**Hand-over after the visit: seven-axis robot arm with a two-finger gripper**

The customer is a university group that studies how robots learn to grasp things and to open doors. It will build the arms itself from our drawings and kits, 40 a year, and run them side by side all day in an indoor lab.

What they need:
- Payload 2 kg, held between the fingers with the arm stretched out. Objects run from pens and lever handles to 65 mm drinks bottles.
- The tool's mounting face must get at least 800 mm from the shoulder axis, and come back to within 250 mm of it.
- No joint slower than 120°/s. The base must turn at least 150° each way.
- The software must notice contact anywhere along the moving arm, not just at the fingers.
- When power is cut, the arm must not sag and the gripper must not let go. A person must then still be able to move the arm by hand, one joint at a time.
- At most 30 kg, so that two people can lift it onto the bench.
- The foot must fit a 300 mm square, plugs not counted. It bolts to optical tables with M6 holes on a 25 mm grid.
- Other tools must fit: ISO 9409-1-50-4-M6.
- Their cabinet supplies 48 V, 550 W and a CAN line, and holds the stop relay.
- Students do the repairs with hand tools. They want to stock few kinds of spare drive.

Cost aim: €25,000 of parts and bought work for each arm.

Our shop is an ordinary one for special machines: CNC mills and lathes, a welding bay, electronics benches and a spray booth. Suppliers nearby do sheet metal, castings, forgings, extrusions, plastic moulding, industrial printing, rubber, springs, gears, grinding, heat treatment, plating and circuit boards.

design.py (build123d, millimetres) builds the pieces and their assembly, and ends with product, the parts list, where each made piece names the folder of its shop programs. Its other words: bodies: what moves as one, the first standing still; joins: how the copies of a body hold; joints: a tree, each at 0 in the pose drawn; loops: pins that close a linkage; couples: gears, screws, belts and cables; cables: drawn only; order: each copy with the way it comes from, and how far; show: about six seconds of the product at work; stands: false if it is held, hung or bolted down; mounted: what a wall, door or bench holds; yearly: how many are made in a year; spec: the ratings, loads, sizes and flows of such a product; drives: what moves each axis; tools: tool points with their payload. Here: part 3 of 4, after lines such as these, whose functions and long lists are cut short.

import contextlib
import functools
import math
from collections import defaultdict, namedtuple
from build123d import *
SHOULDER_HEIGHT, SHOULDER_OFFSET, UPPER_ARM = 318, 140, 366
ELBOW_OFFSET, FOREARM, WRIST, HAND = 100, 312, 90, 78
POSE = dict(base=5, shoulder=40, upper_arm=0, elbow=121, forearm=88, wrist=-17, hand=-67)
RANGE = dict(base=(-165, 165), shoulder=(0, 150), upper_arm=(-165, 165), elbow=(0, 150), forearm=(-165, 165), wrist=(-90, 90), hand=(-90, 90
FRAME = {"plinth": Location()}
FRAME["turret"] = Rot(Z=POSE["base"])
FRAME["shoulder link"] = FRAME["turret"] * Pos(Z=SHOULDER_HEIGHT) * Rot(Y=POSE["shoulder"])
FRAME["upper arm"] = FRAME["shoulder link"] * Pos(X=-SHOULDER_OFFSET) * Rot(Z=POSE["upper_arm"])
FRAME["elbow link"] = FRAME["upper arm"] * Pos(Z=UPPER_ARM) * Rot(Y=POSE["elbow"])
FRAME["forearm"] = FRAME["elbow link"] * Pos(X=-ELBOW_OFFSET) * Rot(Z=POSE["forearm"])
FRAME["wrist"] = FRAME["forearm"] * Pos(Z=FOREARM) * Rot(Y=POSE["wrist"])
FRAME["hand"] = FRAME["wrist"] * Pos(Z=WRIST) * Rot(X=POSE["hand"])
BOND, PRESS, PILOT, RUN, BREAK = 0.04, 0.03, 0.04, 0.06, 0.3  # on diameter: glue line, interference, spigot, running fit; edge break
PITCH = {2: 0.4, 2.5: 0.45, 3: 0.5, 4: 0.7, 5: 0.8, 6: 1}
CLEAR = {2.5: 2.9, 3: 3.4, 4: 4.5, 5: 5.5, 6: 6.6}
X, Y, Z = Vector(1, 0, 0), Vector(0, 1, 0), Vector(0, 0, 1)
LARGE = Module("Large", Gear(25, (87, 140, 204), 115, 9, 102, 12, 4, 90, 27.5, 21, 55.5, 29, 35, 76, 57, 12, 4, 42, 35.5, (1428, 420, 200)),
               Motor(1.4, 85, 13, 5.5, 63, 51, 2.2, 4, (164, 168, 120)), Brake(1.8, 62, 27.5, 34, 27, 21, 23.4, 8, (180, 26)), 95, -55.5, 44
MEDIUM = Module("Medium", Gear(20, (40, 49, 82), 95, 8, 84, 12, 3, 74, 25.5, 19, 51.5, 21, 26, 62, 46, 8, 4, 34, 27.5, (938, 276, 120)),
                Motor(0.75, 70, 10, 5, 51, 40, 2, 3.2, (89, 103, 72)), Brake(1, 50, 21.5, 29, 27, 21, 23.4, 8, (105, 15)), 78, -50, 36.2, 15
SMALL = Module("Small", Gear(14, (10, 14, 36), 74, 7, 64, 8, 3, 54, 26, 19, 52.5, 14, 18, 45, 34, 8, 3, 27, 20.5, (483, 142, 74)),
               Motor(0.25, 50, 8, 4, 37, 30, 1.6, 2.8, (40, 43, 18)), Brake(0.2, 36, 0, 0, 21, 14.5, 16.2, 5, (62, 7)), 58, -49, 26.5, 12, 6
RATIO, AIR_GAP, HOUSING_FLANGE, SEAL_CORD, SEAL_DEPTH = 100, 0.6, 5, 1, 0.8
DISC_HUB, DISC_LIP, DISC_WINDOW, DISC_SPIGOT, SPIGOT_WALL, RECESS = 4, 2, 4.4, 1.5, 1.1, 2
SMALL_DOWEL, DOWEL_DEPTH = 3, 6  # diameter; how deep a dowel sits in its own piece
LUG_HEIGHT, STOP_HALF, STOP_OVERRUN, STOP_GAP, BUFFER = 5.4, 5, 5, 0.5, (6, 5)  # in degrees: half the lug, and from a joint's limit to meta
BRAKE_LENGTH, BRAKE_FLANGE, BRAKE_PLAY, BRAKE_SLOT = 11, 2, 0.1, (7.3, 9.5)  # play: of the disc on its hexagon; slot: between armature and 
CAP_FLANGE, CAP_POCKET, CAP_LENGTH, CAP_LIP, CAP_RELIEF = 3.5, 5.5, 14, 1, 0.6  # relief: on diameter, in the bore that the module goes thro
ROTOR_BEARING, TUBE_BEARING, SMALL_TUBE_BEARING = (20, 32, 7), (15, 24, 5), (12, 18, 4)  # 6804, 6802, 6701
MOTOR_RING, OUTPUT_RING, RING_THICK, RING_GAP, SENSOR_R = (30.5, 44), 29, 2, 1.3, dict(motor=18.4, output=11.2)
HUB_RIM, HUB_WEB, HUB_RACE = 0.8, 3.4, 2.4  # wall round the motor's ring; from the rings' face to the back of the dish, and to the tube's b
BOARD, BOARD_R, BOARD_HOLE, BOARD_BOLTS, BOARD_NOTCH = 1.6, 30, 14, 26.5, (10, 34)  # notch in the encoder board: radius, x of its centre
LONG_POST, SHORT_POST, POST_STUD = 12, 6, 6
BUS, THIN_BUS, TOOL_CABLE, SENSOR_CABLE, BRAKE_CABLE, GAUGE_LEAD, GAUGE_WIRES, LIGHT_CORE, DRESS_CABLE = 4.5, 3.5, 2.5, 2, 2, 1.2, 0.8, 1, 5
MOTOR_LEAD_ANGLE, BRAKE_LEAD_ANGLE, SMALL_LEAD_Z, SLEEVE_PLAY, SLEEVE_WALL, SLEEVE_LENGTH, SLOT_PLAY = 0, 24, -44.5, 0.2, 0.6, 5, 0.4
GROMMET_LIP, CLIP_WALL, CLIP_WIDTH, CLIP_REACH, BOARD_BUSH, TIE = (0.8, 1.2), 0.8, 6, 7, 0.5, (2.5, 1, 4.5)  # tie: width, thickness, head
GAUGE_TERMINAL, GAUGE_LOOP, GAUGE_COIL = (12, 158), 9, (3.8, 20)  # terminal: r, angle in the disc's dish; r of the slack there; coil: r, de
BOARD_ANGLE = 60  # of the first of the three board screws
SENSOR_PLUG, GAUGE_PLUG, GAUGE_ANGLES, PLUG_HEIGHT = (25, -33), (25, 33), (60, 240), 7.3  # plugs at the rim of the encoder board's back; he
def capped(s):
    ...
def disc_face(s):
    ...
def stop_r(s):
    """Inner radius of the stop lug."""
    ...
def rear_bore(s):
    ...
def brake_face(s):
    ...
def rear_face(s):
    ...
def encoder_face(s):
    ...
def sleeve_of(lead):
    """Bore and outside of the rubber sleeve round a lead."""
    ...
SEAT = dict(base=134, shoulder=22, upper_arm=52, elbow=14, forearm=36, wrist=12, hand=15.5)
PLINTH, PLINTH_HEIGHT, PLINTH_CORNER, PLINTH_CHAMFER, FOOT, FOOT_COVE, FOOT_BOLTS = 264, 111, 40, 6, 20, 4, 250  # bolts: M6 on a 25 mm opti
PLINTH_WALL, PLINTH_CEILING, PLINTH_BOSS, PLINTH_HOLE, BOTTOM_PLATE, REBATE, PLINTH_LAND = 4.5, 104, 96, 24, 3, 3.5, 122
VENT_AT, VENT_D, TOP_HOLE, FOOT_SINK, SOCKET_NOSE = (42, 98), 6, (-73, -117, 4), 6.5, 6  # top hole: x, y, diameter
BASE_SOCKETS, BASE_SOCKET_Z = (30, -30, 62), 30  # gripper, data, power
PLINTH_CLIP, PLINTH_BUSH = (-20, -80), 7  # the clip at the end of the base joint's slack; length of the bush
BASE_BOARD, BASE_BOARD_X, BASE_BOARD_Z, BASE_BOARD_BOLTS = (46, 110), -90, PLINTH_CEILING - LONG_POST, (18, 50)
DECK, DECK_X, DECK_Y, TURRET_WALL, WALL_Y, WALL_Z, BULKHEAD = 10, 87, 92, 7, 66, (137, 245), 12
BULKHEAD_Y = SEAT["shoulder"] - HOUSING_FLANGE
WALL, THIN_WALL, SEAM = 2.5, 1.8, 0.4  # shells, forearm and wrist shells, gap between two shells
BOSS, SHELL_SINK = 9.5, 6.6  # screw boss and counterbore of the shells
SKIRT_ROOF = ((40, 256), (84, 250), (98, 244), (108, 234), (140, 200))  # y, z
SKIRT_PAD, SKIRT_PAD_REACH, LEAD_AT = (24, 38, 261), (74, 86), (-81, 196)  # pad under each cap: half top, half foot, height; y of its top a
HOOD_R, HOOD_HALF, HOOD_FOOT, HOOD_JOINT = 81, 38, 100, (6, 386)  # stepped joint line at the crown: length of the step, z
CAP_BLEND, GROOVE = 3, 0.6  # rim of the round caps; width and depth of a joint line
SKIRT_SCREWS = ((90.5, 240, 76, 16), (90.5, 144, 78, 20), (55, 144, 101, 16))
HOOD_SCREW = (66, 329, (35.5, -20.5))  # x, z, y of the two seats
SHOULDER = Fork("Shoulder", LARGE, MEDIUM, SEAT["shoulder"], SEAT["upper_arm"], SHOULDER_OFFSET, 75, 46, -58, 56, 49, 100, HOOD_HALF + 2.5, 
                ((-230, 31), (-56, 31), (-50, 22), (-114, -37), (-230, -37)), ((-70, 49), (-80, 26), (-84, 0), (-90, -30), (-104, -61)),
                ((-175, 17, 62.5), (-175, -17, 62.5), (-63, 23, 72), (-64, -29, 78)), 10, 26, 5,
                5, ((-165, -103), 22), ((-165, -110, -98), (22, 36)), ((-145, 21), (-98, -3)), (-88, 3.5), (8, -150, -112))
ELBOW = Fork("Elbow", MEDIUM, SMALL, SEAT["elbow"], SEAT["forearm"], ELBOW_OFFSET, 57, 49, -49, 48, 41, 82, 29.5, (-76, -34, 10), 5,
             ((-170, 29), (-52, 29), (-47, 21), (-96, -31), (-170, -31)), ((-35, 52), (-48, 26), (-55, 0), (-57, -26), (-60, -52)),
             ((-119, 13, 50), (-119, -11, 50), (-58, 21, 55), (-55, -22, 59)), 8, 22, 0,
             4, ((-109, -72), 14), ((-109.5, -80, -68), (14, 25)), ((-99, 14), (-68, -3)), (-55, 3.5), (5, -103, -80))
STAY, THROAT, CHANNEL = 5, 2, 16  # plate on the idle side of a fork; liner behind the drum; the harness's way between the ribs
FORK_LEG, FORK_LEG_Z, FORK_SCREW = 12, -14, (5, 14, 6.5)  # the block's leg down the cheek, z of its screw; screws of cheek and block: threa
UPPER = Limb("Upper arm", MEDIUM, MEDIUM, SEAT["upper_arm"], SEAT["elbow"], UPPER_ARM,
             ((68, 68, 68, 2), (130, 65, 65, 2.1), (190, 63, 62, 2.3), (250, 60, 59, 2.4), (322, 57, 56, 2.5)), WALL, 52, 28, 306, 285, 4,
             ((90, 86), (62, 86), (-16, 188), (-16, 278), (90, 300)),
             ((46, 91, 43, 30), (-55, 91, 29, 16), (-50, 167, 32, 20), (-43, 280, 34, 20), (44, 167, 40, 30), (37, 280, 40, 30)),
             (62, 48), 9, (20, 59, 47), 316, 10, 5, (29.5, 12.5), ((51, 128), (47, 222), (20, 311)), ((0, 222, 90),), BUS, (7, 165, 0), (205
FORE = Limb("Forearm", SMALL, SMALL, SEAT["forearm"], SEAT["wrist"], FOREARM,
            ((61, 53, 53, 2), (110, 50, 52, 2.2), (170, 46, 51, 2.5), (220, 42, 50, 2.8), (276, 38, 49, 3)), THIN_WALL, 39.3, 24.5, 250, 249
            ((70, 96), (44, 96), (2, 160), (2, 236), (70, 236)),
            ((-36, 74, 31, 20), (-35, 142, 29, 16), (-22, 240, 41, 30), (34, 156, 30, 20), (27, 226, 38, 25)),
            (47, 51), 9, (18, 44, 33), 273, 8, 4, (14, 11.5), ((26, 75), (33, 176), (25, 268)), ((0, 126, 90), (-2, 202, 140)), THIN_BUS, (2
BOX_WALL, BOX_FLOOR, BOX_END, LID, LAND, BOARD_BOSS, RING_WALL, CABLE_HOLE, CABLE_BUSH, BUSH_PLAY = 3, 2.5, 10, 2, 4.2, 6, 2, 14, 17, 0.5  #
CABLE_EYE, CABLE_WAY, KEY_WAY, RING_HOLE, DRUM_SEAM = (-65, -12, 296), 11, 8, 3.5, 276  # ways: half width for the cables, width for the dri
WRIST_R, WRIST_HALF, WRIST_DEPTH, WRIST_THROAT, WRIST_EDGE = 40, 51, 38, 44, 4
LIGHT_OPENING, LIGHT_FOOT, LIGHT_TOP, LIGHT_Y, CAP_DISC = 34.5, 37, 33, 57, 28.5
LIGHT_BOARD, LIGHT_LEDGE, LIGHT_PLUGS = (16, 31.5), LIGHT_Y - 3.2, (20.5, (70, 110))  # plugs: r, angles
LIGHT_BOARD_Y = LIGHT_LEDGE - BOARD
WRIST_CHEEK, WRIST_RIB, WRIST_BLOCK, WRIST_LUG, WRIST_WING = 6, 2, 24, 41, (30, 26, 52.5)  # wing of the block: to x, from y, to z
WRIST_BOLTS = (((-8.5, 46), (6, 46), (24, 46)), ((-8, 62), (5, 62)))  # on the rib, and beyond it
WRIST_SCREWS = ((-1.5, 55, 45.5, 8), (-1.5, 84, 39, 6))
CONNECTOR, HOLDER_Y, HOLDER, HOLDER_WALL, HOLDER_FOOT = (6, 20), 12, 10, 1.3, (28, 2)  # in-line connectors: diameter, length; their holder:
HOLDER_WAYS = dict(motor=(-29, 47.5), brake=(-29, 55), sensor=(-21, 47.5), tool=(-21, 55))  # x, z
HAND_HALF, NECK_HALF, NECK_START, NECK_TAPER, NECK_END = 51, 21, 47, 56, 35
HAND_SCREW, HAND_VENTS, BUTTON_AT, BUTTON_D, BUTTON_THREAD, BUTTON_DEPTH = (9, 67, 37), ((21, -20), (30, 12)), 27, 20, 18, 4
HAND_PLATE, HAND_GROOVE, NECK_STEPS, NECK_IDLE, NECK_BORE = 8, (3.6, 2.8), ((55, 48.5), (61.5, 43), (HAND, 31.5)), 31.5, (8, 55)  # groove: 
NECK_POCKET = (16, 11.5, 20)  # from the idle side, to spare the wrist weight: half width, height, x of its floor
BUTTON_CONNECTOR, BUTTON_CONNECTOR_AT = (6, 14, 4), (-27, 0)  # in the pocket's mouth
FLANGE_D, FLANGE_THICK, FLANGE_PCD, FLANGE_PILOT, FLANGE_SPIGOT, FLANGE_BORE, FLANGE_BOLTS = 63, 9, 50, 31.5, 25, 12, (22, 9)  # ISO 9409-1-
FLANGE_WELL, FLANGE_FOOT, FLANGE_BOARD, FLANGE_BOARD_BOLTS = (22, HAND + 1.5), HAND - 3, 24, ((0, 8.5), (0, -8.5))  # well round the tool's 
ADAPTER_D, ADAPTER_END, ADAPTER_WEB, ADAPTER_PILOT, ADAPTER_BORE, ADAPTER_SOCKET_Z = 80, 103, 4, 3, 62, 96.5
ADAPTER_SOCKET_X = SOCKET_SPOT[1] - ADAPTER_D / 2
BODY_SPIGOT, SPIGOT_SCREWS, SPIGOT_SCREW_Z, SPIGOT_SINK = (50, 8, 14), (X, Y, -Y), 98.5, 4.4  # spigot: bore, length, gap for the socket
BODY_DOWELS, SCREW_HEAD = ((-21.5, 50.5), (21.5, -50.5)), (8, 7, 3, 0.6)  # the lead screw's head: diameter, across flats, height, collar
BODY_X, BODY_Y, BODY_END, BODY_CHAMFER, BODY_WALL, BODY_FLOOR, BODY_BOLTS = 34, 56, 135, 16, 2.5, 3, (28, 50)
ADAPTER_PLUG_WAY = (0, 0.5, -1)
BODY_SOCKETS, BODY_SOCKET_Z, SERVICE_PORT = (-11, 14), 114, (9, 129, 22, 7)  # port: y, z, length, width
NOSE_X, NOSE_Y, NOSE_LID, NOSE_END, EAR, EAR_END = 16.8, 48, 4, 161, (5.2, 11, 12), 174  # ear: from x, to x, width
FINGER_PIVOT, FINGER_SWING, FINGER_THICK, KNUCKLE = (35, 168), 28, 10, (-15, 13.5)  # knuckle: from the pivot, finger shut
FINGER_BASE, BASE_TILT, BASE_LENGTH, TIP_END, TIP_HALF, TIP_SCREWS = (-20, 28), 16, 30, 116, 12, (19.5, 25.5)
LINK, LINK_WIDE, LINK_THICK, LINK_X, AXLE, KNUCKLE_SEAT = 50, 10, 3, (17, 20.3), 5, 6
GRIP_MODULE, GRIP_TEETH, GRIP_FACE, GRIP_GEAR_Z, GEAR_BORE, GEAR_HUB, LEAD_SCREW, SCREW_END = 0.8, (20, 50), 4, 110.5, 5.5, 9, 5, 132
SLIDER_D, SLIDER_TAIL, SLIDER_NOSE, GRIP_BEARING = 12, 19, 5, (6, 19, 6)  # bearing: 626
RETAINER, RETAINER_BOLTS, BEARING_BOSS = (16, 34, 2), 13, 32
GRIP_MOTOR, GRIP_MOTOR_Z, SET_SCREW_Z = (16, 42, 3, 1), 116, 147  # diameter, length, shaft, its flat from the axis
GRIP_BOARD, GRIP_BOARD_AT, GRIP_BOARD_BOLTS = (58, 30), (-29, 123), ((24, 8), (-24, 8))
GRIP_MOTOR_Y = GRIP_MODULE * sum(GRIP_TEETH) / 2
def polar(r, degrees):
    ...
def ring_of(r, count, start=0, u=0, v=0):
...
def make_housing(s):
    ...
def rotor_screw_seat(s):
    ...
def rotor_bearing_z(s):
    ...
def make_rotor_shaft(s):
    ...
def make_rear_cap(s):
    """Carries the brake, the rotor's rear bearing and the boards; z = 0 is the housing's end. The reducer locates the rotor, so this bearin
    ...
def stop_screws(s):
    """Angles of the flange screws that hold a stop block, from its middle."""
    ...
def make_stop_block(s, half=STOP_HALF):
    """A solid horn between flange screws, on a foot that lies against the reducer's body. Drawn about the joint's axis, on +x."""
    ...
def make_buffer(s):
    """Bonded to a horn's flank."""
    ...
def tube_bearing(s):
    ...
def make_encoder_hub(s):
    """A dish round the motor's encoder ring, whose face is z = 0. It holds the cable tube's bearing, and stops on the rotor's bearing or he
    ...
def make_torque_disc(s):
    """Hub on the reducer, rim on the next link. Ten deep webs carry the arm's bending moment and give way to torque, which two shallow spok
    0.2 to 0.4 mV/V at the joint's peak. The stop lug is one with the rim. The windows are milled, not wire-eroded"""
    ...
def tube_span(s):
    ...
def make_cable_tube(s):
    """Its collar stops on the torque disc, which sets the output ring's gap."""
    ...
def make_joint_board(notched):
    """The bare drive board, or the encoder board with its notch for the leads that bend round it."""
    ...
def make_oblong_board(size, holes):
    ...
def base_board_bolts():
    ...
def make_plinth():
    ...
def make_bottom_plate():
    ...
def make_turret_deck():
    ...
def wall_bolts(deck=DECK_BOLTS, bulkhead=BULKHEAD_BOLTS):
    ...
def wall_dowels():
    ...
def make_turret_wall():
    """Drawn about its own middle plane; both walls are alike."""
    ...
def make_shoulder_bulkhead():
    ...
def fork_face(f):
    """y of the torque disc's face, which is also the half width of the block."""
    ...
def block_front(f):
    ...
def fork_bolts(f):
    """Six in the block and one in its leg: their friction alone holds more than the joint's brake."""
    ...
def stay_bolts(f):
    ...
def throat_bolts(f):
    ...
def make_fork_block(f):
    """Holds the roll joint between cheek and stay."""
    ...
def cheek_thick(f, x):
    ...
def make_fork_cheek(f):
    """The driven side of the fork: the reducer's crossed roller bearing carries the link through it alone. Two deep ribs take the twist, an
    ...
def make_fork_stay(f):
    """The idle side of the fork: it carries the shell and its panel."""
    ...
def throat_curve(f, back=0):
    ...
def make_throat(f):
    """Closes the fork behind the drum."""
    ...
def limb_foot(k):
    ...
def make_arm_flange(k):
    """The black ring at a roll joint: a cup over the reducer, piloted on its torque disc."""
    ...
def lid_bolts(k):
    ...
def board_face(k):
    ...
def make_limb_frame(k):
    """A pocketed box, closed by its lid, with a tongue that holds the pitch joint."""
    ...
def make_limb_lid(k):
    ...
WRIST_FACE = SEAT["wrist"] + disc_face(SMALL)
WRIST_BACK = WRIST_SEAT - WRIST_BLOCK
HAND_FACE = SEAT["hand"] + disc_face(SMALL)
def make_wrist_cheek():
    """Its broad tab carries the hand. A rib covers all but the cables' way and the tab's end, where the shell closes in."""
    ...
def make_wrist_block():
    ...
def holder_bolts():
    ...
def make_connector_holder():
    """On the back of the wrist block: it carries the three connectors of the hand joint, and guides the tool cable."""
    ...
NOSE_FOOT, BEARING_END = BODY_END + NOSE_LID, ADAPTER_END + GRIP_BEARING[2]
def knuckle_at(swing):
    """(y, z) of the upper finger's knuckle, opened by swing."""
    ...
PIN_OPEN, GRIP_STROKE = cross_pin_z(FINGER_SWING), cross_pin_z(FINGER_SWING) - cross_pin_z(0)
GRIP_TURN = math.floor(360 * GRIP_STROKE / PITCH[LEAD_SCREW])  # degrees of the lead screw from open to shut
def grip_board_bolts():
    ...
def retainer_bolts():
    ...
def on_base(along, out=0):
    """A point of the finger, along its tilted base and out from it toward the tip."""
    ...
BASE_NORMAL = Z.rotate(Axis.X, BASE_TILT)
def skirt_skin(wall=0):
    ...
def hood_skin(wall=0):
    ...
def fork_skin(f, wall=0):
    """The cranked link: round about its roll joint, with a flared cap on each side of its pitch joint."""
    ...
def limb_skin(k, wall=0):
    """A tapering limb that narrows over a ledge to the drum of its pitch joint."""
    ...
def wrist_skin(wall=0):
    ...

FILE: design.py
@functools.cache
def hand_skin(wall=0):
    r, neck, half = WRIST_R - wall, NECK_HALF - wall, HAND_HALF - wall
    with BuildSketch() as side:
        Circle(r)
        add(oblong(-neck, neck, 0, HAND + 2 * wall))
        round_corners(side, 14 + wall, lambda y, z: 20 < z < r)
    front = outline(mirrored([(half, -2 * r), (half, NECK_TAPER + 2 - wall / 3, 10), (NECK_END - 2.5 * wall, HAND + 2 * wall)]))
    hand = along_x(side.face(), -2 * half, 2 * half) & along_y(front, -2 * r, 2 * r)
    return hand if wall else hand.fillet(1.5, [e for e in hand.edges() if abs(e.center().X) > NECK_END + 1])


# ================================================================ shells, sintered in PA12 and painted
def hollow(skin, wall, screws, openings=(), axis=Y):
    """The skin less its room, with a boss down to the frame at each screw: (seat of the head, height of the frame there)."""
    bosses, holes = [], []
    for seat, frame in screws:
        way = axis * math.copysign(1, seat.dot(axis) - frame)
        foot = Plane(seat + axis * (frame - seat.dot(axis)), z_dir=way)
        bosses.append(Solid.make_cylinder(BOSS / 2, 80, foot))
        holes += [Solid.make_cylinder(CLEAR[3] / 2, 80, foot), Solid.make_cylinder(SHELL_SINK / 2, 40, Plane(seat, z_dir=way))]
    return (skin(0) - skin(wall).cut(*bosses)).cut(*holes, *openings)


def half_of(shell, side):
    return shell & along_y(oblong(-300, 300, -100, 500), side * SEAM / 2, side * 200)


def panel_prism(points, grow=0):
    return along_y(Face(outline(points, 6).outer_wire().offset_2d(grow)) if grow else outline(points, 6), -200, 200)


def skirt_screws():
    return [(Vector(u * x, v * seat, z), v * (WALL_Y if x > DECK_X else DECK_Y), length) for x, z, seat, length in SKIRT_SCREWS for u, v in corners(1, 1)]


def hood_screws():
    x, z, seats = HOOD_SCREW
    return [(Vector(u * x, seat, z), BULKHEAD_Y - BULKHEAD * (seat < 0), 25 if seat > 0 else 30) for u in (1, -1) for seat in seats]


def fork_screws(f):
    found = []
    for x, z, seat in f.screws:
        for side, face in ((1, fork_face(f) + cheek_thick(f, x)), (-1, fork_face(f) + STAY)):
            found.append((Vector(x, side * seat, z), side * face, min(n for n in (8, 10, 12, 16, 20, 25, 30) if n >= seat - face + 4.5)))
    return found


def limb_screws(k):
    return [(Vector(x, side * seat, z), side * k.box[0] - LID * (side < 0), length) for x, z, seat, length in k.screws for side in (1, -1)]


def wrist_screws():
    return [(Vector(x, side * seat, z), side * WRIST_FACE + WRIST_CHEEK * (side > 0 and z < 70), length if side > 0 or z > 70 else 12) for x, z, seat, length in WRIST_SCREWS for side in (1, -1)]


def hand_screws():
    y, z, seat = HAND_SCREW
    return [(Vector(u * seat, v * y, z), u * NECK_IDLE, 10) for u, v in corners(1, 1)]


@functools.cache
def skirt_shell():
    opening = along_z(oblong(WALL - HOOD_FOOT + 3, HOOD_FOOT - WALL - 3, WALL - HOOD_HALF, HOOD_HALF - WALL, 4), 246, 270)
    return hollow(skirt_skin, WALL, [s[:2] for s in skirt_screws()], [opening])


def make_skirt(side):
    (top, foot, height), shelf = SKIRT_PAD, SKIRT_ROOF[0][1]
    with BuildPart() as skirt:
        add(half_of(skirt_shell(), side))
        rows = ((shelf - 9, foot, SKIRT_PAD_REACH[1]), (height, top, SKIRT_PAD_REACH[0]))
        add(Solid.make_loft([Plane.XY.offset(z) * oblong(-x, x, side * (HOOD_HALF + SEAM), side * y).outer_wire() for z, x, y in rows]) - skirt_skin(WALL))
        if side < 0:
            add(along_y(disc(3, *LEAD_AT), -120, -60), mode=Mode.SUBTRACT)
    return skirt.part


def make_hood(side):
    opening = along_y(disc(LARGE.disc_r + 2.2, 0, SHOULDER_HEIGHT), -50, 50)
    with BuildPart() as hood:
        add(half_of(hollow(hood_skin, WALL, [s[:2] for s in hood_screws() if s[0].Y * side > 0], [opening]), side))
        for seat, frame, _ in hood_screws():
            if side < 0 and seat.Y < 0:  # these bosses reach over the seam to the bulkhead
                add(along_y(disc(BOSS / 2, seat.X, seat.Z), -1, frame) - along_y(disc(CLEAR[3] / 2, seat.X, seat.Z), -1, frame))
        with BuildSketch(plane_y(side * HOOD_HALF)):
            add(oblong(-GROOVE / 2, GROOVE / 2, HOOD_JOINT[1], SHOULDER_HEIGHT + HOOD_R))
            add(oblong(-GROOVE / 2, HOOD_JOINT[0], HOOD_JOINT[1], HOOD_JOINT[1] + GROOVE))
        extrude(amount=side * GROOVE, mode=Mode.SUBTRACT)
    return hood.part


@functools.cache
def fork_shell(f):
    slot = along_y(outline([*throat_curve(f), (100, f.bottom - 9), (100, 100), (f.throat[0][0], 100)]), -f.slot, f.slot)
    roll = along_z(disc(f.roll.gear.od / 2 + 1.5, -f.offset), f.top - 2 * WALL, f.top + 9)
    return hollow(functools.partial(fork_skin, f), WALL, [s[:2] for s in fork_screws(f)], [slot, roll])


def make_fork_shell(f, side):
    with BuildPart() as shell:
        add(half_of(fork_shell(f), side))
        add(panel_prism(f.panel, SEAM), mode=Mode.SUBTRACT)
    return shell.part


def make_fork_panel(f):
    with BuildPart() as panel:
        add(fork_shell(f) & panel_prism(f.panel))
    return panel.part


@functools.cache
def limb_shell(k):
    opening = along_y(disc(k.pitch.disc_r + 1, 0, k.length), -50, 50)
    return hollow(functools.partial(limb_skin, k), k.wall, [s[:2] for s in limb_screws(k)], [opening])


def make_limb_shell(k, side):
    with BuildPart() as shell:
        add(half_of(limb_shell(k), side))
        add(panel_prism(k.panel, SEAM), mode=Mode.SUBTRACT)
        if k is FORE:  # past a cross seam the drum is one band, which belongs to the right shell
            band = along_y(oblong(-60, 60, DRUM_SEAM - side * SEAM / 2, 2 * k.length), -1, k.half - k.wall - 1 + side * SEAM / 2)
            if side < 0:
                add(limb_shell(k) & band)
                add(along_z(disc(60), DRUM_SEAM - GROOVE / 2, DRUM_SEAM + GROOVE / 2) - limb_skin(k, GROOVE), mode=Mode.SUBTRACT)
            else:
                add(band, mode=Mode.SUBTRACT)
        if k is UPPER and side < 0:  # the eye that the gripper's cable is tied to
            x, y, z = CABLE_EYE
            add(along_z(belt((x, y, 5.5), (x + 7.5, y, 1.5)) - disc(3.5, x, y), z - 2.5, z + 2.5) + along_z(oblong(x + 4.5, x + 9, y - 2.5, y + 2.5), z - 2.5, z + 2.5))
    return shell.part


def make_limb_panel(k):
    with BuildPart() as panel:
        add(limb_shell(k) & panel_prism(k.panel))
    return panel.part


@functools.cache
def wrist_shell():
    slot = along_y(oblong(-60, 60, -60, WRIST_THROAT), -FORE.half - 1, FORE.half + 1)
    return hollow(wrist_skin, THIN_WALL, [s[:2] for s in wrist_screws()], [slot, along_y(disc(LIGHT_OPENING), -60, 60), along_x(disc(SMALL.disc_r + 0.7, 0, WRIST), -60, 60)])


def make_wrist_shell(side):
    with BuildPart() as shell:
        add(half_of(wrist_shell(), side))
    return shell.part

def make_light_ring():
    """Along z from the wrist's middle plane. The light board is bonded to its ledge, and so turns a smooth face to the leads that sweep under it."""
    spigot = LIGHT_OPENING - 0.1
    with BuildPart() as ring:
        revolve(section([(spigot - 1, WRIST_HALF - THIN_WALL), (spigot, WRIST_HALF - THIN_WALL), (spigot, WRIST_HALF), (LIGHT_FOOT, WRIST_HALF), (LIGHT_FOOT, WRIST_HALF + 1), (LIGHT_TOP, LIGHT_Y),
                         (CAP_DISC + 0.1, LIGHT_Y), (CAP_DISC + 0.1, LIGHT_Y - 2), (CAP_DISC - 2, LIGHT_Y - 2), (CAP_DISC - 2, LIGHT_LEDGE), (LIGHT_TOP - 1, LIGHT_LEDGE), (spigot - 1, WRIST_HALF + 1)], 0), Axis.Z)
    return ring.part


def make_wrist_cap():
    with BuildPart() as cap:
        revolve(washer(0, 2 * CAP_DISC, LIGHT_Y - 2, LIGHT_Y), Axis.Z)
    return cap.part


@functools.cache
def hand_shell():
    slot = along_x(oblong(-60, 60, -60, NECK_START), -WRIST_DEPTH - 1.5, WRIST_DEPTH + 1.5)
    return hollow(hand_skin, THIN_WALL, [s[:2] for s in hand_screws()], [slot], X)


def make_hand_cover(side):
    with BuildPart() as cover:
        add(hand_shell() & along_x(oblong(-60, 60, -60, HAND - 0.2), side * SEAM / 2, side * 60))
        with BuildSketch(Plane.YZ.offset(side * HAND_HALF)):
            with Locations(*mirrored(list(HAND_VENTS))):
                Circle(1.3)
            if side < 0:
                add(disc(BUTTON_THREAD / 2 + 0.15, 0, BUTTON_AT))
        extrude(amount=-side * (THIN_WALL + 0.1), mode=Mode.SUBTRACT)
    return cover.part


def make_button():
    """Flat push button, its bezel on z = 0."""
    with BuildPart() as button:
        revolve(section([(0, -BUTTON_DEPTH), (BUTTON_THREAD / 2, -BUTTON_DEPTH), (BUTTON_THREAD / 2, 0), (BUTTON_D / 2, 0), (BUTTON_D / 2, 0.6), (BUTTON_D / 2 - 3, 1.3), (0, 1.6)], 0), Axis.Z)
    return button.part


# ================================================================ layout: where each copy lies, what it moves with, and when it goes in
PLACES, BODIES, JOINS, JOINTS, COUPLES, LOOPS = defaultdict(list), defaultdict(list), [], [], [], []
STEPS = [[]]  # the order of assembly, and above it the groups that are being built aside
TO_X, TO_Y, OVER = Rot(Y=90), Rot(X=-90), Rot(X=180)


def point(frame, at=(0, 0, 0)):
    return [round(c, 4) for c in (frame * Pos(*at)).position]


def heading(frame, way):
    return [round(c, 6) for c in (frame * Pos(*way)).position - frame.position]


def facing(at, way):
    return Location(Plane(at, z_dir=way))


class Link:
    """A body, and a frame on it that copies are placed in."""

    def __init__(self, body, frame=None):
        self.body, self.frame = body, FRAME[body] if frame is None else frame

    def at(self, place):
        return Link(self.body, self.frame * place)

    def copy(self, name, place=Location()):
        PLACES[name].append(self.frame * place)
        BODIES[self.body].append(f"{name}-{len(PLACES[name])}")
        return BODIES[self.body][-1]

    def step(self, copies, way, travel):
        STEPS[-1].append({"put": copies, "from": heading(self.frame, way), "travel": travel} if STEPS[-1] else {"put": copies})

    def put(self, name, place=Location(), way=Z, travel=100, **joins):
        """One copy in a step of its own; glue= or press= names the copy that it is joined to."""
        copy = self.copy(name, place)
        self.step([copy], way, travel)
        JOINS.extend([copy, other, kind] for kind, other in joins.items())
        return copy

    def fasten(self, name, seats, way, travel=50):
        """Screws, posts or pins at the seats, their heads toward way. Every screw in metal is set with medium thread lock."""
        copies = [self.copy(name, facing(seat, way)) for seat in seats]
        self.step(copies, way, travel)
        return copies

    def tie(self, name, place):
        copy = self.copy(name, place)
        STEPS[-1].append({"put": [copy], "in_place": "tied"})
        return copy

    def dowel(self, name, seats, way, holder):
        JOINS.extend([pin, holder, "press"] for pin in self.fasten(name, seats, way, 30))

    @contextlib.contextmanager
    def group(self, name, way, travel):
        STEPS.append([])
        yield
        steps = STEPS.pop()
        STEPS[-1].append({"group": name, "steps": steps})
        self.step(["@" + name], way, travel)


def on_z(points, z):
    return [(u, v, z) for u, v in points]


def on_y(points, y):
    return [(u, y, v) for u, v in points]


def on_x(points, x):
    return [(x, u, v) for u, v in points]


def hinge(name, on, moves, **more):
    JOINTS.append({"name": name, "type": "hinge", "on": on, "moves": moves.body, "at": point(moves.frame), "axis": heading(moves.frame, Z), **more})


def bearing(code, size, outer, inner, z, way, seat, shaft):
    rings = [outer.copy(f"Bearing {code} outer ring", Pos(Z=z)), inner.copy(f"Bearing {code} inner ring", Pos(Z=z))]
    outer.step(rings, way, size[2] + 20)
    JOINS.extend([ring, holder, "press"] for ring, holder in zip(rings, (seat, shaft)) if holder)
    return rings[1]


Joint = namedtuple("Joint", "module fixed rear out stacked")
MOTORS, BOARDS = {}, {}
ROLL_JOINTS = ("base", "upper_arm", "forearm")


def joint_at(name, s, carrier, driven, centre, turn, stacked, leads=0):
    """The module's frames on the link that carries it and on the link that it drives; a pitch joint's stop is turned to the middle of its range.
    Housing, brake and boards are turned on the reducer by the angle leads, toward their cables."""
    axis = Vector(heading(turn, Z))
    middle = Location((0, 0, 0), tuple(axis), sum(RANGE[name]) / 2)
    seat = turn * Pos(Z=SEAT[name] * (-1 if turn is OVER else 1))
    fixed = Link(carrier).at(Pos(*centre) * middle * seat)
    return Joint(s, fixed, fixed.at(Rot(Z=leads)), Link(driven).at(seat * Rot(Z=roll_clock(s) * (name in ROLL_JOINTS))), stacked)


AXES = dict(base=joint_at("base", LARGE, "turret", "plinth", (0, 0, 0), OVER, True),
            shoulder=joint_at("shoulder", LARGE, "turret", "shoulder link", (0, 0, SHOULDER_HEIGHT), TO_Y, True),
            upper_arm=joint_at("upper_arm", MEDIUM, "shoulder link", "upper arm", (-SHOULDER_OFFSET, 0, 0), Location(), True),
            elbow=joint_at("elbow", MEDIUM, "upper arm", "elbow link", (0, 0, UPPER_ARM), TO_Y, False, 30),
            forearm=joint_at("forearm", SMALL, "elbow link", "forearm", (-ELBOW_OFFSET, 0, 0), Location(), True),
            wrist=joint_at("wrist", SMALL, "forearm", "wrist", (0, 0, FOREARM), TO_Y, False, 90),
            hand=joint_at("hand", SMALL, "wrist", "hand", (0, 0, WRIST), TO_X, False, -45))
SLEEVES = {BRAKE_CABLE: "Brake lead sleeve", **{s.motor.lead: f"{s.name} motor lead sleeve" for s in (LARGE, MEDIUM, SMALL)}}
LANES = dict(shoulder=dict(bus=35), elbow=dict(motor=-27.5, sensor=-21, bus=-13, brake=-7))  # angles of the leads that are tied to a housing
TIES = dict(shoulder=(-42, -53), elbow=(-36, -48))  # z of the ties
WIDE_HORN = 12.5  # half of the wrist's and the hand's horns, in degrees


def stops_of(name):
    """(angle, flanks that carry a buffer) of a joint's stop blocks."""
    s, (low, high) = AXES[name].module, RANGE[name]
    if name in ROLL_JOINTS:
        return [(roll_clock(s) + s.lug_angle + 180, (1, -1))]
    reach = (high - low) / 2 + STOP_OVERRUN + STOP_HALF + horn_half(name)
    return [(s.lug_angle + side * reach, (-side,)) for side in (1, -1)]


def horn_half(name):
    return WIDE_HORN if name in ("wrist", "hand") else STOP_HALF


def bus_of(name):
    return BUS if capped(AXES[name].module) else THIN_BUS


def clip(link, d, screw="Button screw M3x8"):
    """A clip on the link's z = 0, for a cable along its x."""
    link.put("Cable clip" if d == BUS else "Small cable clip", travel=10)
    link.fasten(screw, [(0, CLIP_REACH, 2 * CLIP_WALL)], Z)


def clip_seat(link, x, y, z, way, angle):
    """On a face that looks along way, +y or -y, with the screw at an angle in (x, z)."""
    u, v = polar(1, angle)
    return link.at(Location(Plane((x, y, z), Vector(u, 0, v).cross(way), way)))


CLIPS = {"plinth": Link("plinth").at(Pos(*PLINTH_CLIP, PLINTH_CEILING) * OVER),
         "elbow": AXES["elbow"].rear.at(Rot(Z=BOARD_ANGLE - 90) * Pos(0, BOARD_BOLTS + CLIP_REACH, encoder_face(MEDIUM) - BOARD - SHORT_POST) * OVER),
         **{body: clip_seat(Link(body), f.clip[0], fork_face(f) + f.cheek, f.clip[1], Y, -90) for body, f in (("shoulder link", SHOULDER), ("elbow link", ELBOW))},
         **{body: clip_seat(Link(body), k.clip[0], board_face(k), k.clip[1], -Y, k.clip[2]) for body, k in (("upper arm", UPPER), ("forearm", FORE))}}


def joint_module(name):
    """Builds one joint from its reducer back to its encoder rings, bolts it to the frame, and fits its stops, encoder board, torque disc and drive board."""
    (s, fixed, rear, out, stacked), label = AXES[name], name.replace("_", " ")
    rotor, g, size, face, small = Link(label + " rotor", fixed.frame), s.gear, s.name, encoder_face(s), "" if capped(s) else "small "
    with fixed.group(label + " module", Z, 130):
        case, output, wave = fixed.copy(f"{size} reducer housing"), out.copy(f"{size} reducer output"), rotor.copy(f"{size} reducer input")
        fixed.step([case, output, wave], Z, 0)
        with fixed.group(label + " rotor on its shaft", -Z, 30):
            shaft = rotor.put(f"{size} rotor shaft")
            magnets = rotor.put(f"{size} motor rotor", way=-Z, glue=shaft)
        rotor.fasten("Cap screw M3x12" if capped(s) else "Cap screw M3x8", on_z(ring_of(g.in_pcd / 2, 6), rotor_screw_seat(s)), -Z)
        fixed.put(f"{size} O-ring", Pos(Z=-SEAL_CORD / 2), -Z)
        with fixed.group(label + " stator in its housing", -Z, 100):
            housing = rear.put(f"{size} housing")
            stack = rear.copy(f"{size} stator stack")
            rear.step([stack, rear.copy(f"{size} stator windings")], Z, 70)
            JOINS.append([stack, housing, "glue"])
        brake = [rear.copy(f"{size} brake body", Pos(Z=brake_face(s))), rotor.copy(f"{size} brake disc", Pos(Z=brake_face(s)))]
        if capped(s):
            with rear.group(label + " brake on its cap", -Z, 40):
                cap = rear.put(f"{size} rear cap", Pos(Z=s.end))
                for which, (d, _) in leads_of(s).items():
                    rear.put(SLEEVES[d], Pos(*lead_hole(s, which), s.end - SLEEVE_LENGTH), -Z, 15, press=cap)
                rear.step(brake, Z, 30)
                rear.fasten("Cap screw M3x10", on_z(brake_bolts(s), rear_face(s) + 3.2), -Z)
        else:
            rear.step(brake, -Z, 30)
        rear.fasten("Cap screw M2.5x8", on_z(rear_bolts(s), s.end - (CAP_FLANGE if capped(s) else BRAKE_FLANGE)), -Z)
        if capped(s):
            bearing("6804", ROTOR_BEARING, fixed, rotor, rotor_bearing_z(s), -Z, None, shaft)
        ring = Pos(Z=face + RING_GAP)
        hub = rotor.put(f"{small}encoder hub".capitalize(), ring, -Z, 30, glue=shaft)
        rotor.put("Motor encoder ring", ring, -Z, 20, glue=hub)
        race = bearing(*tube_bearing(s), rotor, out, face + RING_GAP + HUB_RACE, -Z, hub, None)
        tube = out.put(f"{size} cable tube", way=Z, travel=130)
        JOINS.append([race, tube, "press"])
        out.put(f"{small}output encoder ring".capitalize(), ring, -Z, 20, glue=tube)
        for z, way in zip(tube_span(s), (-Z, Z)):
            out.put(f"{small}tube liner".capitalize(), facing((0, 0, z), way), way, 15, press=tube)
    stops, half, length = stops_of(name), horn_half(name), 25 if s is LARGE else 20
    taken = [(angle + step) % 360 for angle, _ in stops for step in stop_screws(s)]
    fixed.fasten(f"Cap screw M{g.m}x{length}", [(*polar(g.pcd / 2, angle), g.flange) for angle in range(0, 360, 360 // g.count) if angle not in taken], Z)
    for angle, flanks in stops:
        seat = fixed.at(Rot(Z=angle))
        block = seat.put(f"{size if half == STOP_HALF else 'Wide'} stop block", Pos(Z=g.flange), Z, 20)
        seat.fasten(f"Countersunk screw M{g.m}x{length + 5}", [(*polar(g.pcd / 2, step), g.flange + g.m) for step in stop_screws(s)], Z)
        for side in flanks:
            place = Rot(Z=side * half) * Pos((stop_r(s) + s.disc_r) / 2, 0, g.out - DISC_LIP - STOP_GAP - BUFFER[1] / 2) * Rot(X=-90 * side)
            seat.put(f"{small}stop buffer".capitalize(), place, Z, 15, glue=block)
    if not capped(s):  # the leads are lifted out of their slots, and their slit sleeves go into the eyes
        for d, angle in leads_of(s).values():
            way = Vector(polar(1, angle))
            rear.put(SLEEVES[d], facing(way * (rear_bore(s) / 2 - 0.1) + Z * SMALL_LEAD_Z, way), way, 10, press=housing)
    rear.fasten("Long post" if capped(s) else "Short post", on_z(board_bolts(), rear_face(s)), -Z)
    encoder = BOARDS[name + " encoder"] = rear.at(Pos(Z=face - BOARD))
    encoder.put("Board bush", way=-Z, travel=10, glue=encoder.put("Encoder board", way=-Z, travel=20))
    posts = 3 if stacked else int(name == "elbow")
    if posts:
        encoder.fasten("Short post", on_z(board_bolts()[:posts], 0), -Z)
    if not stacked:  # the light board and the hand's button sweep over the small joints' screws
        encoder.fasten("Cap screw M2.5x6" if capped(s) else "Low head screw", on_z(board_bolts()[posts:], 0), -Z)
    with out.group(label + " torque sensor", Z, 30):
        spring = out.put(f"{size} torque disc")
        for angle in GAUGE_ANGLES:
            out.put("Strain gauge", Rot(Z=angle) * Pos(s.window + DISC_WINDOW / 2, 0, disc_face(s)), Z, 10, glue=spring)
        out.put("Gauge terminal", Rot(Z=GAUGE_TERMINAL[1]) * Pos(GAUGE_TERMINAL[0], 0, g.out + DISC_HUB), Z, 10, glue=spring)
        out.dowel("Dowel 3x10", [(*rim_dowel(s), disc_face(s) - DOWEL_DEPTH)], Z, spring)
    JOINS.append([spring, tube, "glue"])  # a low-strength retaining compound, which lets go for service
    out.fasten(f"Cap screw M{g.out_m}x{2 * g.out_m + 2}", on_z(ring_of(g.out_pcd / 2, g.out_count), g.out + DISC_HUB), Z)
    if stacked:
        drive = BOARDS[name] = encoder.at(Pos(Z=-SHORT_POST) * OVER)
        drive.put("Drive board", travel=20)
        drive.put(f"{small}board grommet".capitalize(), travel=10)
        drive.fasten("Cap screw M2.5x6", on_z(board_bolts(), BOARD), Z)
    if name == "elbow":  # a clip on one post does the grommet's work
        clip(CLIPS[name], BUS, "Cap screw M2.5x6")
    for z in TIES.get(name, ()):
        JOINS.append([rear.tie(f"{size} cable tie", Pos(Z=z)), housing, "tie"])
    limits = [limit - POSE[name] for limit in RANGE[name]]
    if name == "base":  # this module stands on its head: its case turns with the turret
        hinge(label, out.body, fixed.at(OVER), range=limits)
    else:
        hinge(label, fixed.body, out, range=limits)
    hinge(rotor.body, fixed.body, rotor)
    COUPLES.append({"follows": rotor.body, "drive": label, "ratio": -RATIO, "between": [wave, output], "unit": True})
    MOTORS[label] = [stack, magnets]


def shell_screws(link, screws, axis=Y):
    for side, length in sorted({(math.copysign(1, seat.dot(axis)), n) for seat, _, n in screws}):
        link.fasten(f"Button screw M3x{length}", [seat for seat, _, n in screws if seat.dot(axis) * side > 0 and n == length], axis * side, 55)


SIDES = ((-1, "right"), (1, "left"))


def base():
    plinth, turret = Link("plinth"), Link("turret")
    plinth.put("Plinth bush", Pos(Z=PLINTH_BOSS) * OVER, -Z, 110, press=plinth.put("Plinth"))
    clip(CLIPS["plinth"], BUS)
    for name, y in zip(("Gripper supply socket", "Data socket", "Power inlet"), BASE_SOCKETS):
        plinth.fasten(name, [(-PLINTH / 2, y, BASE_SOCKET_Z)], -X)
    plinth.fasten("Long post", on_z(base_board_bolts(), PLINTH_CEILING), -Z, 110)
    BOARDS["plinth"] = plinth.at(Pos(BASE_BOARD_X, 0, BASE_BOARD_Z) * OVER)
    BOARDS["plinth"].put("Base board")
    plinth.fasten("Cap screw M2.5x6", on_z(base_board_bolts(), BASE_BOARD_Z - BOARD), -Z, 100)
    with turret.group("base joint on its deck", Z, 40):
        deck = turret.put("Turret deck")
        joint_module("base")
    plinth.fasten("Cap screw M4x16", on_z(rim_bolts(LARGE), PLINTH_BOSS), -Z, 110)
    plinth.put("Bottom plate", Pos(Z=REBATE - BOTTOM_PLATE), -Z, 20)
    plinth.fasten("Countersunk screw M3x8", on_z(ring_of(PLINTH_LAND, 4), REBATE - BOTTOM_PLATE), -Z)
    for side in (1, -1):
        wall = turret.at(Pos(X=side * (DECK_X + TURRET_WALL / 2)))
        wall.put("Turret wall", way=X * side, travel=30)
        dowels = on_x(wall_dowels(), side * (DECK_X - DOWEL_DEPTH))
        turret.dowel("Dowel 4x12", dowels[:2], X * side, deck)
        if side > 0:
            wall.fasten("Cap screw M5x16", on_x(wall_bolts()[:3], TURRET_WALL / 2), X)
            bulkhead = turret.put("Shoulder bulkhead", travel=130)
        turret.dowel("Dowel 4x12", dowels[2:], X * side, bulkhead)
        wall.fasten("Cap screw M5x16", on_x(wall_bolts()[3 * (side > 0):], side * TURRET_WALL / 2), X * side)
    joint_module("shoulder")
    for kind, screws in (("Hood", hood_screws()), ("Skirt", skirt_screws())):
        for side, hand in SIDES:
            turret.put(f"{kind} {hand}", way=Y * side, travel=130)
        shell_screws(turret, screws)


def cranked_link(f, body, roll_joint, carried=lambda: None):
    """carried builds what goes onto the roll joint before its block is bolted to the cheek."""
    link, face = Link(body), fork_face(f)
    link.put(f"{f.name} cheek", way=Y, travel=30)
    link.fasten(f"Cap screw M{f.pitch.rim_m}x16", on_y(rim_bolts(f.pitch), face + f.cheek), Y)
    clip(CLIPS[body], BUS)
    with link.group(body + " block", -Y, 130):
        link.dowel("Dowel 4x12", on_y(f.dowels, face - 6), Y, link.put(f"{f.name} block"))
        joint_module(roll_joint)
        link.put(f"{f.name} throat", way=X, travel=40)
        link.fasten("Button screw M3x8", on_x(throat_bolts(f), block_front(f) + 3), X)
        carried()
    m, length, clamped = FORK_SCREW
    link.fasten(f"Cap screw M{m}x{length}", on_y(fork_bolts(f), face + clamped), Y)
    link.put(f"{f.name} stay", way=-Y, travel=30)
    link.fasten(f"Countersunk screw M{f.m}x12", on_y(stay_bolts(f), -face - STAY), -Y)
    link.put(f"{f.name} panel", way=-X, travel=180)
    for side, hand in SIDES:
        link.put(f"{f.name} shell {hand}", way=Y * side, travel=110)
    shell_screws(link, fork_screws(f))


def long_link(k, body, pitch_joint):
    link, foot = Link(body), limb_foot(k)
    flange = link.put(f"{k.name} flange", travel=40)
    link.fasten("Cap screw M3x12", on_z(rim_bolts(k.roll, roll_clock(k.roll)), foot - k.floor + 5), Z)
    link.dowel("Dowel 4x12", [(side * 16, 0, foot - 6) for side in (1, -1)], Z, flange)
    link.put("Cable bush", Pos(Z=foot + BOX_END), travel=25, press=link.put(f"{k.name} frame", travel=30))
    link.fasten(f"Cap screw M{k.m}x16", on_z(corners(*k.foot_bolts), foot + BOX_END), Z, 25)
    for (x, z, turn), name in zip(k.boards, (pitch_joint, "hand")):
        BOARDS[name] = link.at(Pos(x, board_face(k), z) * Rot(X=90) * Rot(Z=turn - BOARD_ANGLE))
        BOARDS[name].put("Drive board", travel=50)
        BOARDS[name].fasten("Cap screw M2.5x6", on_z(board_bolts(), BOARD), Z)
    clip(CLIPS[body], k.bus)
    joint_module(pitch_joint)
    link.put(f"{k.name} lid", way=-Y, travel=20)
    link.fasten("Button screw M3x8", on_y(lid_bolts(k), -k.box[0] - LID), -Y)
    link.put(f"{k.name} panel", way=X, travel=100)
    for side, hand in SIDES:
        link.put(f"{k.name} shell {hand}", way=Y * side, travel=80)
    shell_screws(link, limb_screws(k))


def wrist_and_hand():
    wrist, hand = Link("wrist"), Link("hand")
    wrist.put("Wrist cheek", way=Y, travel=30)
    wrist.fasten("Cap screw M3x10", on_y(rim_bolts(SMALL), WRIST_FACE + WRIST_CHEEK - 3), Y)
    with wrist.group("wrist block", -Y, 100):
        wrist.put("Wrist block")
        joint_module("hand")
        holder = wrist.put("Connector holder", way=-X, travel=40)
        wrist.fasten("Button screw M3x8", on_x(holder_bolts(), WRIST_BACK - HOLDER_FOOT[1]), -X)
        for which in ("motor", "brake", "sensor"):
            x, z = HOLDER_WAYS[which]
            wrist.put(f"{which.capitalize()} connector", Pos(x, HOLDER_Y, z) * TO_Y, Y, 30, glue=holder)
    wrist.fasten("Countersunk screw M4x16", on_y(WRIST_BOLTS[0], WRIST_FACE + WRIST_CHEEK + WRIST_RIB), Y)
    wrist.fasten("Countersunk screw M4x12", on_y(WRIST_BOLTS[1], WRIST_FACE + WRIST_CHEEK), Y)
    for side, which in SIDES:
        cap = wrist.at(Location(Plane((0, 0, 0), X * -side, Y * side)))
        with cap.group(f"{which} wrist shell with its light", Z, 60):  # plugged in beside the wrist, on the slack of its lead
            shell = wrist.put(f"Wrist shell {which}")
            with cap.group(f"{which} light", Z, 20):
                ring = cap.put("Light ring", glue=shell)
                cap.put("Wrist cap", travel=20, glue=ring)
                cap.put("Light board", Pos(Z=LIGHT_BOARD_Y), -Z, 20, glue=ring)
    shell_screws(wrist, wrist_screws())
    frame = hand.put("Hand frame", way=X, travel=100)
    hand.fasten("Cap screw M3x12", on_x(rim_bolts(SMALL, 90), HAND_FACE + HAND_PLATE - 3), X)
    hand.put("Button connector", Pos(*BUTTON_CONNECTOR_AT, NECK_BORE[1] - NECK_POCKET[1] / 2), -X, 30, glue=frame)
    hand.put("Hand cover front", way=X, travel=60)
    with hand.group("cover with its button", -X, 60):
        hand.put("Hand cover rear")
        hand.put("Button", facing((-HAND_HALF, 0, BUTTON_AT), -X), -X, 20)
        hand.put("Button nut", facing((THIN_WALL - HAND_HALF, 0, BUTTON_AT), X), X, 20)
    shell_screws(hand, hand_screws(), X)
    with hand.group("flange with its board", Z, 20):
        hand.put("Tool flange")
        BOARDS["flange"] = hand.at(Pos(Z=FLANGE_FOOT - BOARD))
        BOARDS["flange"].put("Flange board", way=-Z, travel=20)
        BOARDS["flange"].fasten("Cap screw M2.5x6", on_z(FLANGE_BOARD_BOLTS, 0), -Z)
    hand.fasten("Cap screw M4x12", on_z(corners(*FLANGE_BOLTS), HAND + FLANGE_THICK - 4.2), Z)

def gripper():
    hand, axis = Link("hand"), FRAME["hand"]
    screw, slider, pinion = Link("lead screw", axis), Link("slider", axis * Pos(Z=PIN_OPEN)), Link("grip motor", axis * Pos(Y=GRIP_MOTOR_Y))
    with hand.group("adapter with its pin", Z, 30):
        hand.dowel("Dowel 6x10", [(0, FLANGE_PCD / 2, HAND + FLANGE_THICK - 6)], Z, hand.put("Adapter"))
    hand.fasten("Adapter screw, thread lock", on_z(ring_of(FLANGE_PCD / 2, 4, 45), HAND + FLANGE_THICK + ADAPTER_WEB), Z)
    hand.fasten("M8 socket", [(ADAPTER_SOCKET_X, 0, ADAPTER_SOCKET_Z)], -X)
    with hand.group("gripper", Z, 30):
        body = hand.put("Gripper body")
        race = bearing("626", GRIP_BEARING, hand, screw, ADAPTER_END, -Z, body, None)
        hand.put("Retaining plate", Pos(Z=ADAPTER_END - RETAINER[2]), -Z, 15)
        hand.fasten("Button screw M3x8", on_z(retainer_bolts(), ADAPTER_END - RETAINER[2]), -Z)
        spindle = screw.put("Lead screw", way=-Z, travel=45, press=race)
        wheel = screw.put("Gear wheel", Pos(Z=GRIP_GEAR_Z) * Rot(Z=90), travel=40, press=spindle)
        for name, x in zip(("Gripper inlet", "M8 socket"), BODY_SOCKETS):
            hand.fasten(name, [(x, BODY_Y, BODY_SOCKET_Z)], Y)
        BOARDS["grip"] = hand.at(Pos(0, *GRIP_BOARD_AT))
        BOARDS["grip"].put("Gripper board", travel=30)
        hand.fasten("Cap screw M2.5x6", on_z(grip_board_bolts(), GRIP_BOARD_AT[1] + BOARD), Z)
        hand.put("Service port", Location(Plane((-BODY_X, *SERVICE_PORT[:2]), Y, -X)), -X, 20, glue=body)
        hand.dowel("Dowel 3x10", on_z(BODY_DOWELS, BODY_END - DOWEL_DEPTH), Z, body)
        with hand.group("slider with its pin", Z, 20):  # drawn onto the lead screw by turning its head
            nut = slider.put("Slider")
            slider.put("Cross pin", TO_X, X, 60, press=nut)
        with hand.group("nose with its motor", Z, 45):
            nose = hand.put("Gripper nose")
            with hand.group("motor with its pinion", -Z, 50):
                meshed = Pos(Z=GRIP_GEAR_Z) * Rot(Z=180 / GRIP_TEETH[0] - 90)
                case, shaft = hand.copy("Grip motor", Pos(0, GRIP_MOTOR_Y, GRIP_MOTOR_Z)), pinion.copy("Grip motor shaft", meshed)
                hand.step([case, shaft], Z, 0)
                gear = pinion.put("Pinion", meshed, -Z, 10, glue=shaft)
            hand.fasten("Motor set screw, thread lock", [(0, NOSE_Y, SET_SCREW_Z)], Y)
        hand.fasten("Cap screw M3x10", on_z(corners(*BODY_BOLTS), NOSE_FOOT), Z)
    for way in SPIGOT_SCREWS:
        hand.fasten("Cap screw M4x10", [way * (ADAPTER_D / 2 - SPIGOT_SINK) + Z * SPIGOT_SCREW_Z], way)
    JOINTS.append({"name": "slider", "type": "slide", "on": "hand", "moves": "slider", "at": point(slider.frame), "axis": heading(axis, Z), "range": [-GRIP_STROKE, 0]})
    hinge("grip", "hand", screw.at(Pos(Z=GRIP_GEAR_Z)), range=[0, GRIP_TURN])
    hinge("grip motor", "hand", pinion.at(Pos(Z=GRIP_GEAR_Z)))
    COUPLES.append({"follows": "slider", "drive": "grip", "ratio": -PITCH[LEAD_SCREW] / 360, "between": [nut, spindle]})
    COUPLES.append({"follows": "grip motor", "drive": "grip", "ratio": -GRIP_TEETH[1] / GRIP_TEETH[0], "between": [gear, wheel]})
    MOTORS["grip"] = [case, shaft]
    knuckle, sides = knuckle_at(FINGER_SWING), {"upper": hand, "lower": hand.at(Rot(Z=180))}
    for which, side in sides.items():
        finger = Link(which + " finger", side.frame * Pos(0, *FINGER_PIVOT) * Rot(X=-FINGER_SWING))
        with finger.group(finger.body, Z, 40):
            lever = finger.put("Finger")
            finger.put("Knuckle pin", Pos(0, *KNUCKLE) * TO_X, X, 50, press=lever)
            tip = finger.put("Fingertip", way=BASE_NORMAL, travel=20)
            finger.fasten("Tapping screw 2.9x25", [(0, *on_base(a, -4)) for a in TIP_SCREWS], -BASE_NORMAL, 27)
            finger.put("Pad", way=-Y, travel=10, glue=finger.put(f"{which.capitalize()} pad block", way=-Y, travel=10, glue=tip))
        side.dowel("Dowel 4x22", [(-EAR[1], *FINGER_PIVOT)], X, nose)
        hinge(finger.body, "hand", finger.at(TO_X))
        sides[which] = side, finger
    for layer, x, way in (("inner", LINK_X[0], X), ("outer", -LINK_X[1] - LINK_THICK, -X)):
        for which, (side, finger) in sides.items():
            link = Link(f"{which} {layer} link", side.frame * Location(Plane((x, 0, PIN_OPEN), (0, knuckle[0], knuckle[1] - PIN_OPEN), X)))
            link.put("Link", way=Z * way.X, travel=15)
            hinge(link.body, "slider", link)
            LOOPS.append({"between": [link.body, finger.body], "at": point(link.frame, (LINK, 0, LINK_THICK / 2)), "axis": heading(link.frame, Z)})
    ends = [(finger, (x, *KNUCKLE)) for _, finger in sides.values() for x in (LINK_X[0] + LINK_THICK + 0.2, -LINK_X[1] - LINK_THICK - 0.2)]
    for holder, (x, y, z) in ends + [(slider, (way * (LINK_X[1] + LINK_THICK + 0.2), 0, 0)) for way in (1, -1)]:
        way = X * math.copysign(1, x)
        holder.fasten("Washer M3", [(x, y, z)], way, 10)
        holder.fasten("Link screw, thread lock", [Vector(x, y, z) + way * 0.5], way, 15)
    for name, x in zip(("Green plug", "Angled plug"), BODY_SOCKETS):
        hand.put(name, Location(Plane((x, BODY_Y + SOCKET_NOSE, BODY_SOCKET_Z), -Z, Y)), Y, 20)
    hand.put("Angled plug", Location(Plane((ADAPTER_SOCKET_X - SOCKET_NOSE, 0, ADAPTER_SOCKET_Z), ADAPTER_PLUG_WAY, -X)), -X, 20)
    Link("plinth").fasten("M12 plug", [(-PLINTH / 2 - SOCKET_NOSE, BASE_SOCKETS[0], BASE_SOCKET_Z)], -X)


base()
cranked_link(SHOULDER, "shoulder link", "upper_arm")
long_link(UPPER, "upper arm", "elbow")
cranked_link(ELBOW, "elbow link", "forearm", lambda: (long_link(FORE, "forearm", "wrist"), wrist_and_hand()))
gripper()


def placed(name, piece):
    return [place * piece for place in PLACES[name]]


if __name__ == "__main__":
    assembly = Compound(children=[
        *placed("Plinth", make_plinth()),  # Plinth
        *placed("Plinth bush", make_cable_bush(PLINTH_HOLE, PLINTH_BUSH)),  # Plinth bush
        *placed("Gripper supply socket", make_socket(16, 12, 10)),  # Gripper supply socket
        *placed("Data socket", make_socket(16, 12, 10)),  # Data socket
        *placed("Power inlet", make_inlet(16, 12, 10, 4)),  # Power inlet
        *placed("Long post", make_post(LONG_POST)),  # Long post
        *placed("Base board", make_oblong_board(BASE_BOARD, corners(*BASE_BOARD_BOLTS))),  # Base board
        *placed("Turret deck", make_turret_deck()),  # Turret deck
        *placed("Large reducer housing", make_reducer_housing(LARGE)),  # Large reducer housing
        *placed("Large reducer output", make_reducer_output(LARGE)),  # Large reducer output
        *placed("Large reducer input", make_reducer_input(LARGE)),  # Large reducer input
        *placed("Large rotor shaft", make_rotor_shaft(LARGE)),  # Large rotor shaft
        *placed("Large motor rotor", make_motor_rotor(LARGE)),  # Large motor rotor
        *placed("Large O-ring", make_o_ring(LARGE)),  # Large O-ring
        *placed("Large housing", make_housing(LARGE)),  # Large housing
        *placed("Large stator stack", make_stator_stack(LARGE)),  # Large stator stack
        *placed("Large stator windings", make_stator_windings(LARGE)),  # Large stator windings
        *placed("Large rear cap", make_rear_cap(LARGE)),  # Large rear cap
        *placed("Brake lead sleeve", make_ring(*sleeve_of(BRAKE_CABLE), SLEEVE_LENGTH)),  # Brake lead sleeve
        *placed("Small motor lead sleeve", make_ring(*sleeve_of(SMALL.motor.lead), SLEEVE_LENGTH)),  # Small motor lead sleeve
        *placed("Medium motor lead sleeve", make_ring(*sleeve_of(MEDIUM.motor.lead), SLEEVE_LENGTH)),  # Medium motor lead sleeve
        *placed("Large motor lead sleeve", make_ring(*sleeve_of(LARGE.motor.lead), SLEEVE_LENGTH)),  # Large motor lead sleeve
        *placed("Large brake body", make_brake_body(LARGE)),  # Large brake body
        *placed("Large brake disc", make_brake_disc(LARGE)),  # Large brake disc
        *placed("Encoder hub", make_encoder_hub(LARGE)),  # Encoder hub
        *placed("Tube liner", make_tube_liner(LARGE)),  # Tube liner
        *placed("Motor encoder ring", make_ring(*MOTOR_RING, RING_THICK)),  # Motor encoder ring
        *placed("Large cable tube", make_cable_tube(LARGE)),  # Large cable tube
        *placed("Output encoder ring", make_ring(LARGE.tube + BOND, OUTPUT_RING, RING_THICK)),  # Output encoder ring
        *placed("Large stop block", make_stop_block(LARGE)),  # Large stop block
        *placed("Encoder board", make_joint_board(True)),  # Encoder board
        *placed("Board bush", make_board_bush()),  # Board bush
        *placed("Short post", make_post(SHORT_POST)),  # Short post
        *placed("Drive board", make_joint_board(False)),  # Drive board
        *placed("Board grommet", make_grommet(BUS)),  # Board grommet
        *placed("Small board grommet", make_grommet(THIN_BUS)),  # Small board grommet
        *placed("Large torque disc", make_torque_disc(LARGE)),  # Large torque disc
        *placed("Strain gauge", make_slab(3.6, 3, 0.3)),  # Strain gauge
        *placed("Gauge terminal", make_slab(4, 5, 0.3)),  # Gauge terminal
        *placed("Stop buffer", make_buffer(LARGE)),  # Stop buffer
        *placed("Large cable tie", make_cable_tie(LARGE.sleeve / 2, [(BUS, LANES["shoulder"]["bus"])])),  # Large cable tie
        *placed("Bottom plate", make_bottom_plate()),  # Bottom plate
        *placed("Turret wall", make_turret_wall()),  # Turret wall
        *placed("Shoulder bulkhead", make_shoulder_bulkhead()),  # Shoulder bulkhead
        *placed("Hood right", make_hood(-1)),  # Hood right
        *placed("Hood left", make_hood(1)),  # Hood left
        *placed("Skirt right", make_skirt(-1)),  # Skirt right
        *placed("Skirt left", make_skirt(1)),  # Skirt left
        *placed("Shoulder cheek", make_fork_cheek(SHOULDER)),  # Shoulder cheek
        *placed("Cable clip", make_cable_clip(BUS)),  # Cable clip
        *placed("Small cable clip", make_cable_clip(THIN_BUS)),  # Small cable clip
        *placed("Shoulder block", make_fork_block(SHOULDER)),  # Shoulder block
        *placed("Medium reducer housing", make_reducer_housing(MEDIUM)),  # Medium reducer housing
        *placed("Medium reducer output", make_reducer_output(MEDIUM)),  # Medium reducer output
        *placed("Medium reducer input", make_reducer_input(MEDIUM)),  # Medium reducer input
        *placed("Medium rotor shaft", make_rotor_shaft(MEDIUM)),  # Medium rotor shaft
        *placed("Medium motor rotor", make_motor_rotor(MEDIUM)),  # Medium motor rotor
        *placed("Medium O-ring", make_o_ring(MEDIUM)),  # Medium O-ring
        *placed("Medium housing", make_housing(MEDIUM)),  # Medium housing
        *placed("Medium stator stack", make_stator_stack(MEDIUM)),  # Medium stator stack
        *placed("Medium stator windings", make_stator_windings(MEDIUM)),  # Medium stator windings
        *placed("Medium rear cap", make_rear_cap(MEDIUM)),  # Medium rear cap
        *placed("Medium brake body", make_brake_body(MEDIUM)),  # Medium brake body
        *placed("Medium brake disc", make_brake_disc(MEDIUM)),  # Medium brake disc
        *placed("Medium cable tube", make_cable_tube(MEDIUM)),  # Medium cable tube
        *placed("Medium stop block", make_stop_block(MEDIUM)),  # Medium stop block
        *placed("Medium torque disc", make_torque_disc(MEDIUM)),  # Medium torque disc
        *placed("Medium cable tie", make_cable_tie(MEDIUM.sleeve / 2, [(MEDIUM.motor.lead, LANES["elbow"]["motor"]), (BUS, LANES["elbow"]["bus"])])),  # Medium cable tie
        *placed("Shoulder throat", make_throat(SHOULDER)),  # Shoulder throat
        *placed("Shoulder stay", make_fork_stay(SHOULDER)),  # Shoulder stay
        *placed("Shoulder panel", make_fork_panel(SHOULDER)),  # Shoulder panel
        *placed("Shoulder shell right", make_fork_shell(SHOULDER, -1)),  # Shoulder shell right
        *placed("Shoulder shell left", make_fork_shell(SHOULDER, 1)),  # Shoulder shell left
        *placed("Upper arm flange", make_arm_flange(UPPER)),  # Upper arm flange
        *placed("Upper arm frame", make_limb_frame(UPPER)),  # Upper arm frame
        *placed("Cable bush", make_cable_bush(CABLE_HOLE, CABLE_BUSH)),  # Cable bush
        *placed("Upper arm lid", make_limb_lid(UPPER)),  # Upper arm lid
        *placed("Upper arm panel", make_limb_panel(UPPER)),  # Upper arm panel
        *placed("Upper arm shell right", make_limb_shell(UPPER, -1)),  # Upper arm shell right
        *placed("Upper arm shell left", make_limb_shell(UPPER, 1)),  # Upper arm shell left
        *placed("Elbow cheek", make_fork_cheek(ELBOW)),  # Elbow cheek
        *placed("Elbow block", make_fork_block(ELBOW)),  # Elbow block
        *placed("Small reducer housing", make_reducer_housing(SMALL)),  # Small reducer housing
        *placed("Small reducer output", make_reducer_output(SMALL)),  # Small reducer output
        *placed("Small reducer input", make_reducer_input(SMALL)),  # Small reducer input
        *placed("Small rotor shaft", make_rotor_shaft(SMALL)),  # Small rotor shaft
        *placed("Small motor rotor", make_motor_rotor(SMALL)),  # Small motor rotor
        *placed("Small O-ring", make_o_ring(SMALL)),  # Small O-ring
        *placed("Small housing", make_housing(SMALL)),  # Small housing
        *placed("Small stator stack", make_stator_stack(SMALL)),  # Small stator stack
        *placed("Small stator windings", make_stator_windings(SMALL)),  # Small stator windings
        *placed("Small brake body", make_brake_body(SMALL)),  # Small brake body
        *placed("Small brake disc", make_brake_disc(SMALL)),  # Small brake disc
        *placed("Small encoder hub", make_encoder_hub(SMALL)),  # Small encoder hub
        *placed("Small tube liner", make_tube_liner(SMALL)),  # Small tube liner
        *placed("Small cable tube", make_cable_tube(SMALL)),  # Small cable tube
        *placed("Small output encoder ring", make_ring(SMALL.tube + BOND, OUTPUT_RING, RING_THICK)),  # Small output encoder ring
        *placed("Small stop block", make_stop_block(SMALL)),  # Small stop block
        *placed("Small torque disc", make_torque_disc(SMALL)),  # Small torque disc
        *placed("Wide stop block", make_stop_block(SMALL, WIDE_HORN)),  # Wide stop block
        *placed("Small stop buffer", make_buffer(SMALL)),  # Small stop buffer
        *placed("Elbow throat", make_throat(ELBOW)),  # Elbow throat
        *placed("Forearm flange", make_arm_flange(FORE)),  # Forearm flange
        *placed("Forearm frame", make_limb_frame(FORE)),  # Forearm frame
        *placed("Forearm lid", make_limb_lid(FORE)),  # Forearm lid
        *placed("Forearm panel", make_limb_panel(FORE)),  # Forearm panel
        *placed("Forearm shell right", make_limb_shell(FORE, -1)),  # Forearm shell right
        *placed("Forearm shell left", make_limb_shell(FORE, 1)),  # Forearm shell left
        *placed("Wrist cheek", make_wrist_cheek()),  # Wrist cheek
        *placed("Wrist block", make_wrist_block()),  # Wrist block
        *placed("Connector holder", make_connector_holder()),  # Connector holder
        *placed("Motor connector", make_connector()),  # Motor connector
        *placed("Brake connector", make_connector()),  # Brake connector
        *placed("Sensor connector", make_connector()),  # Sensor connector
        *placed("Wrist shell right", make_wrist_shell(-1)),  # Wrist shell right
        *placed("Light ring", make_light_ring()),  # Light ring
        *placed("Wrist cap", make_wrist_cap()),  # Wrist cap
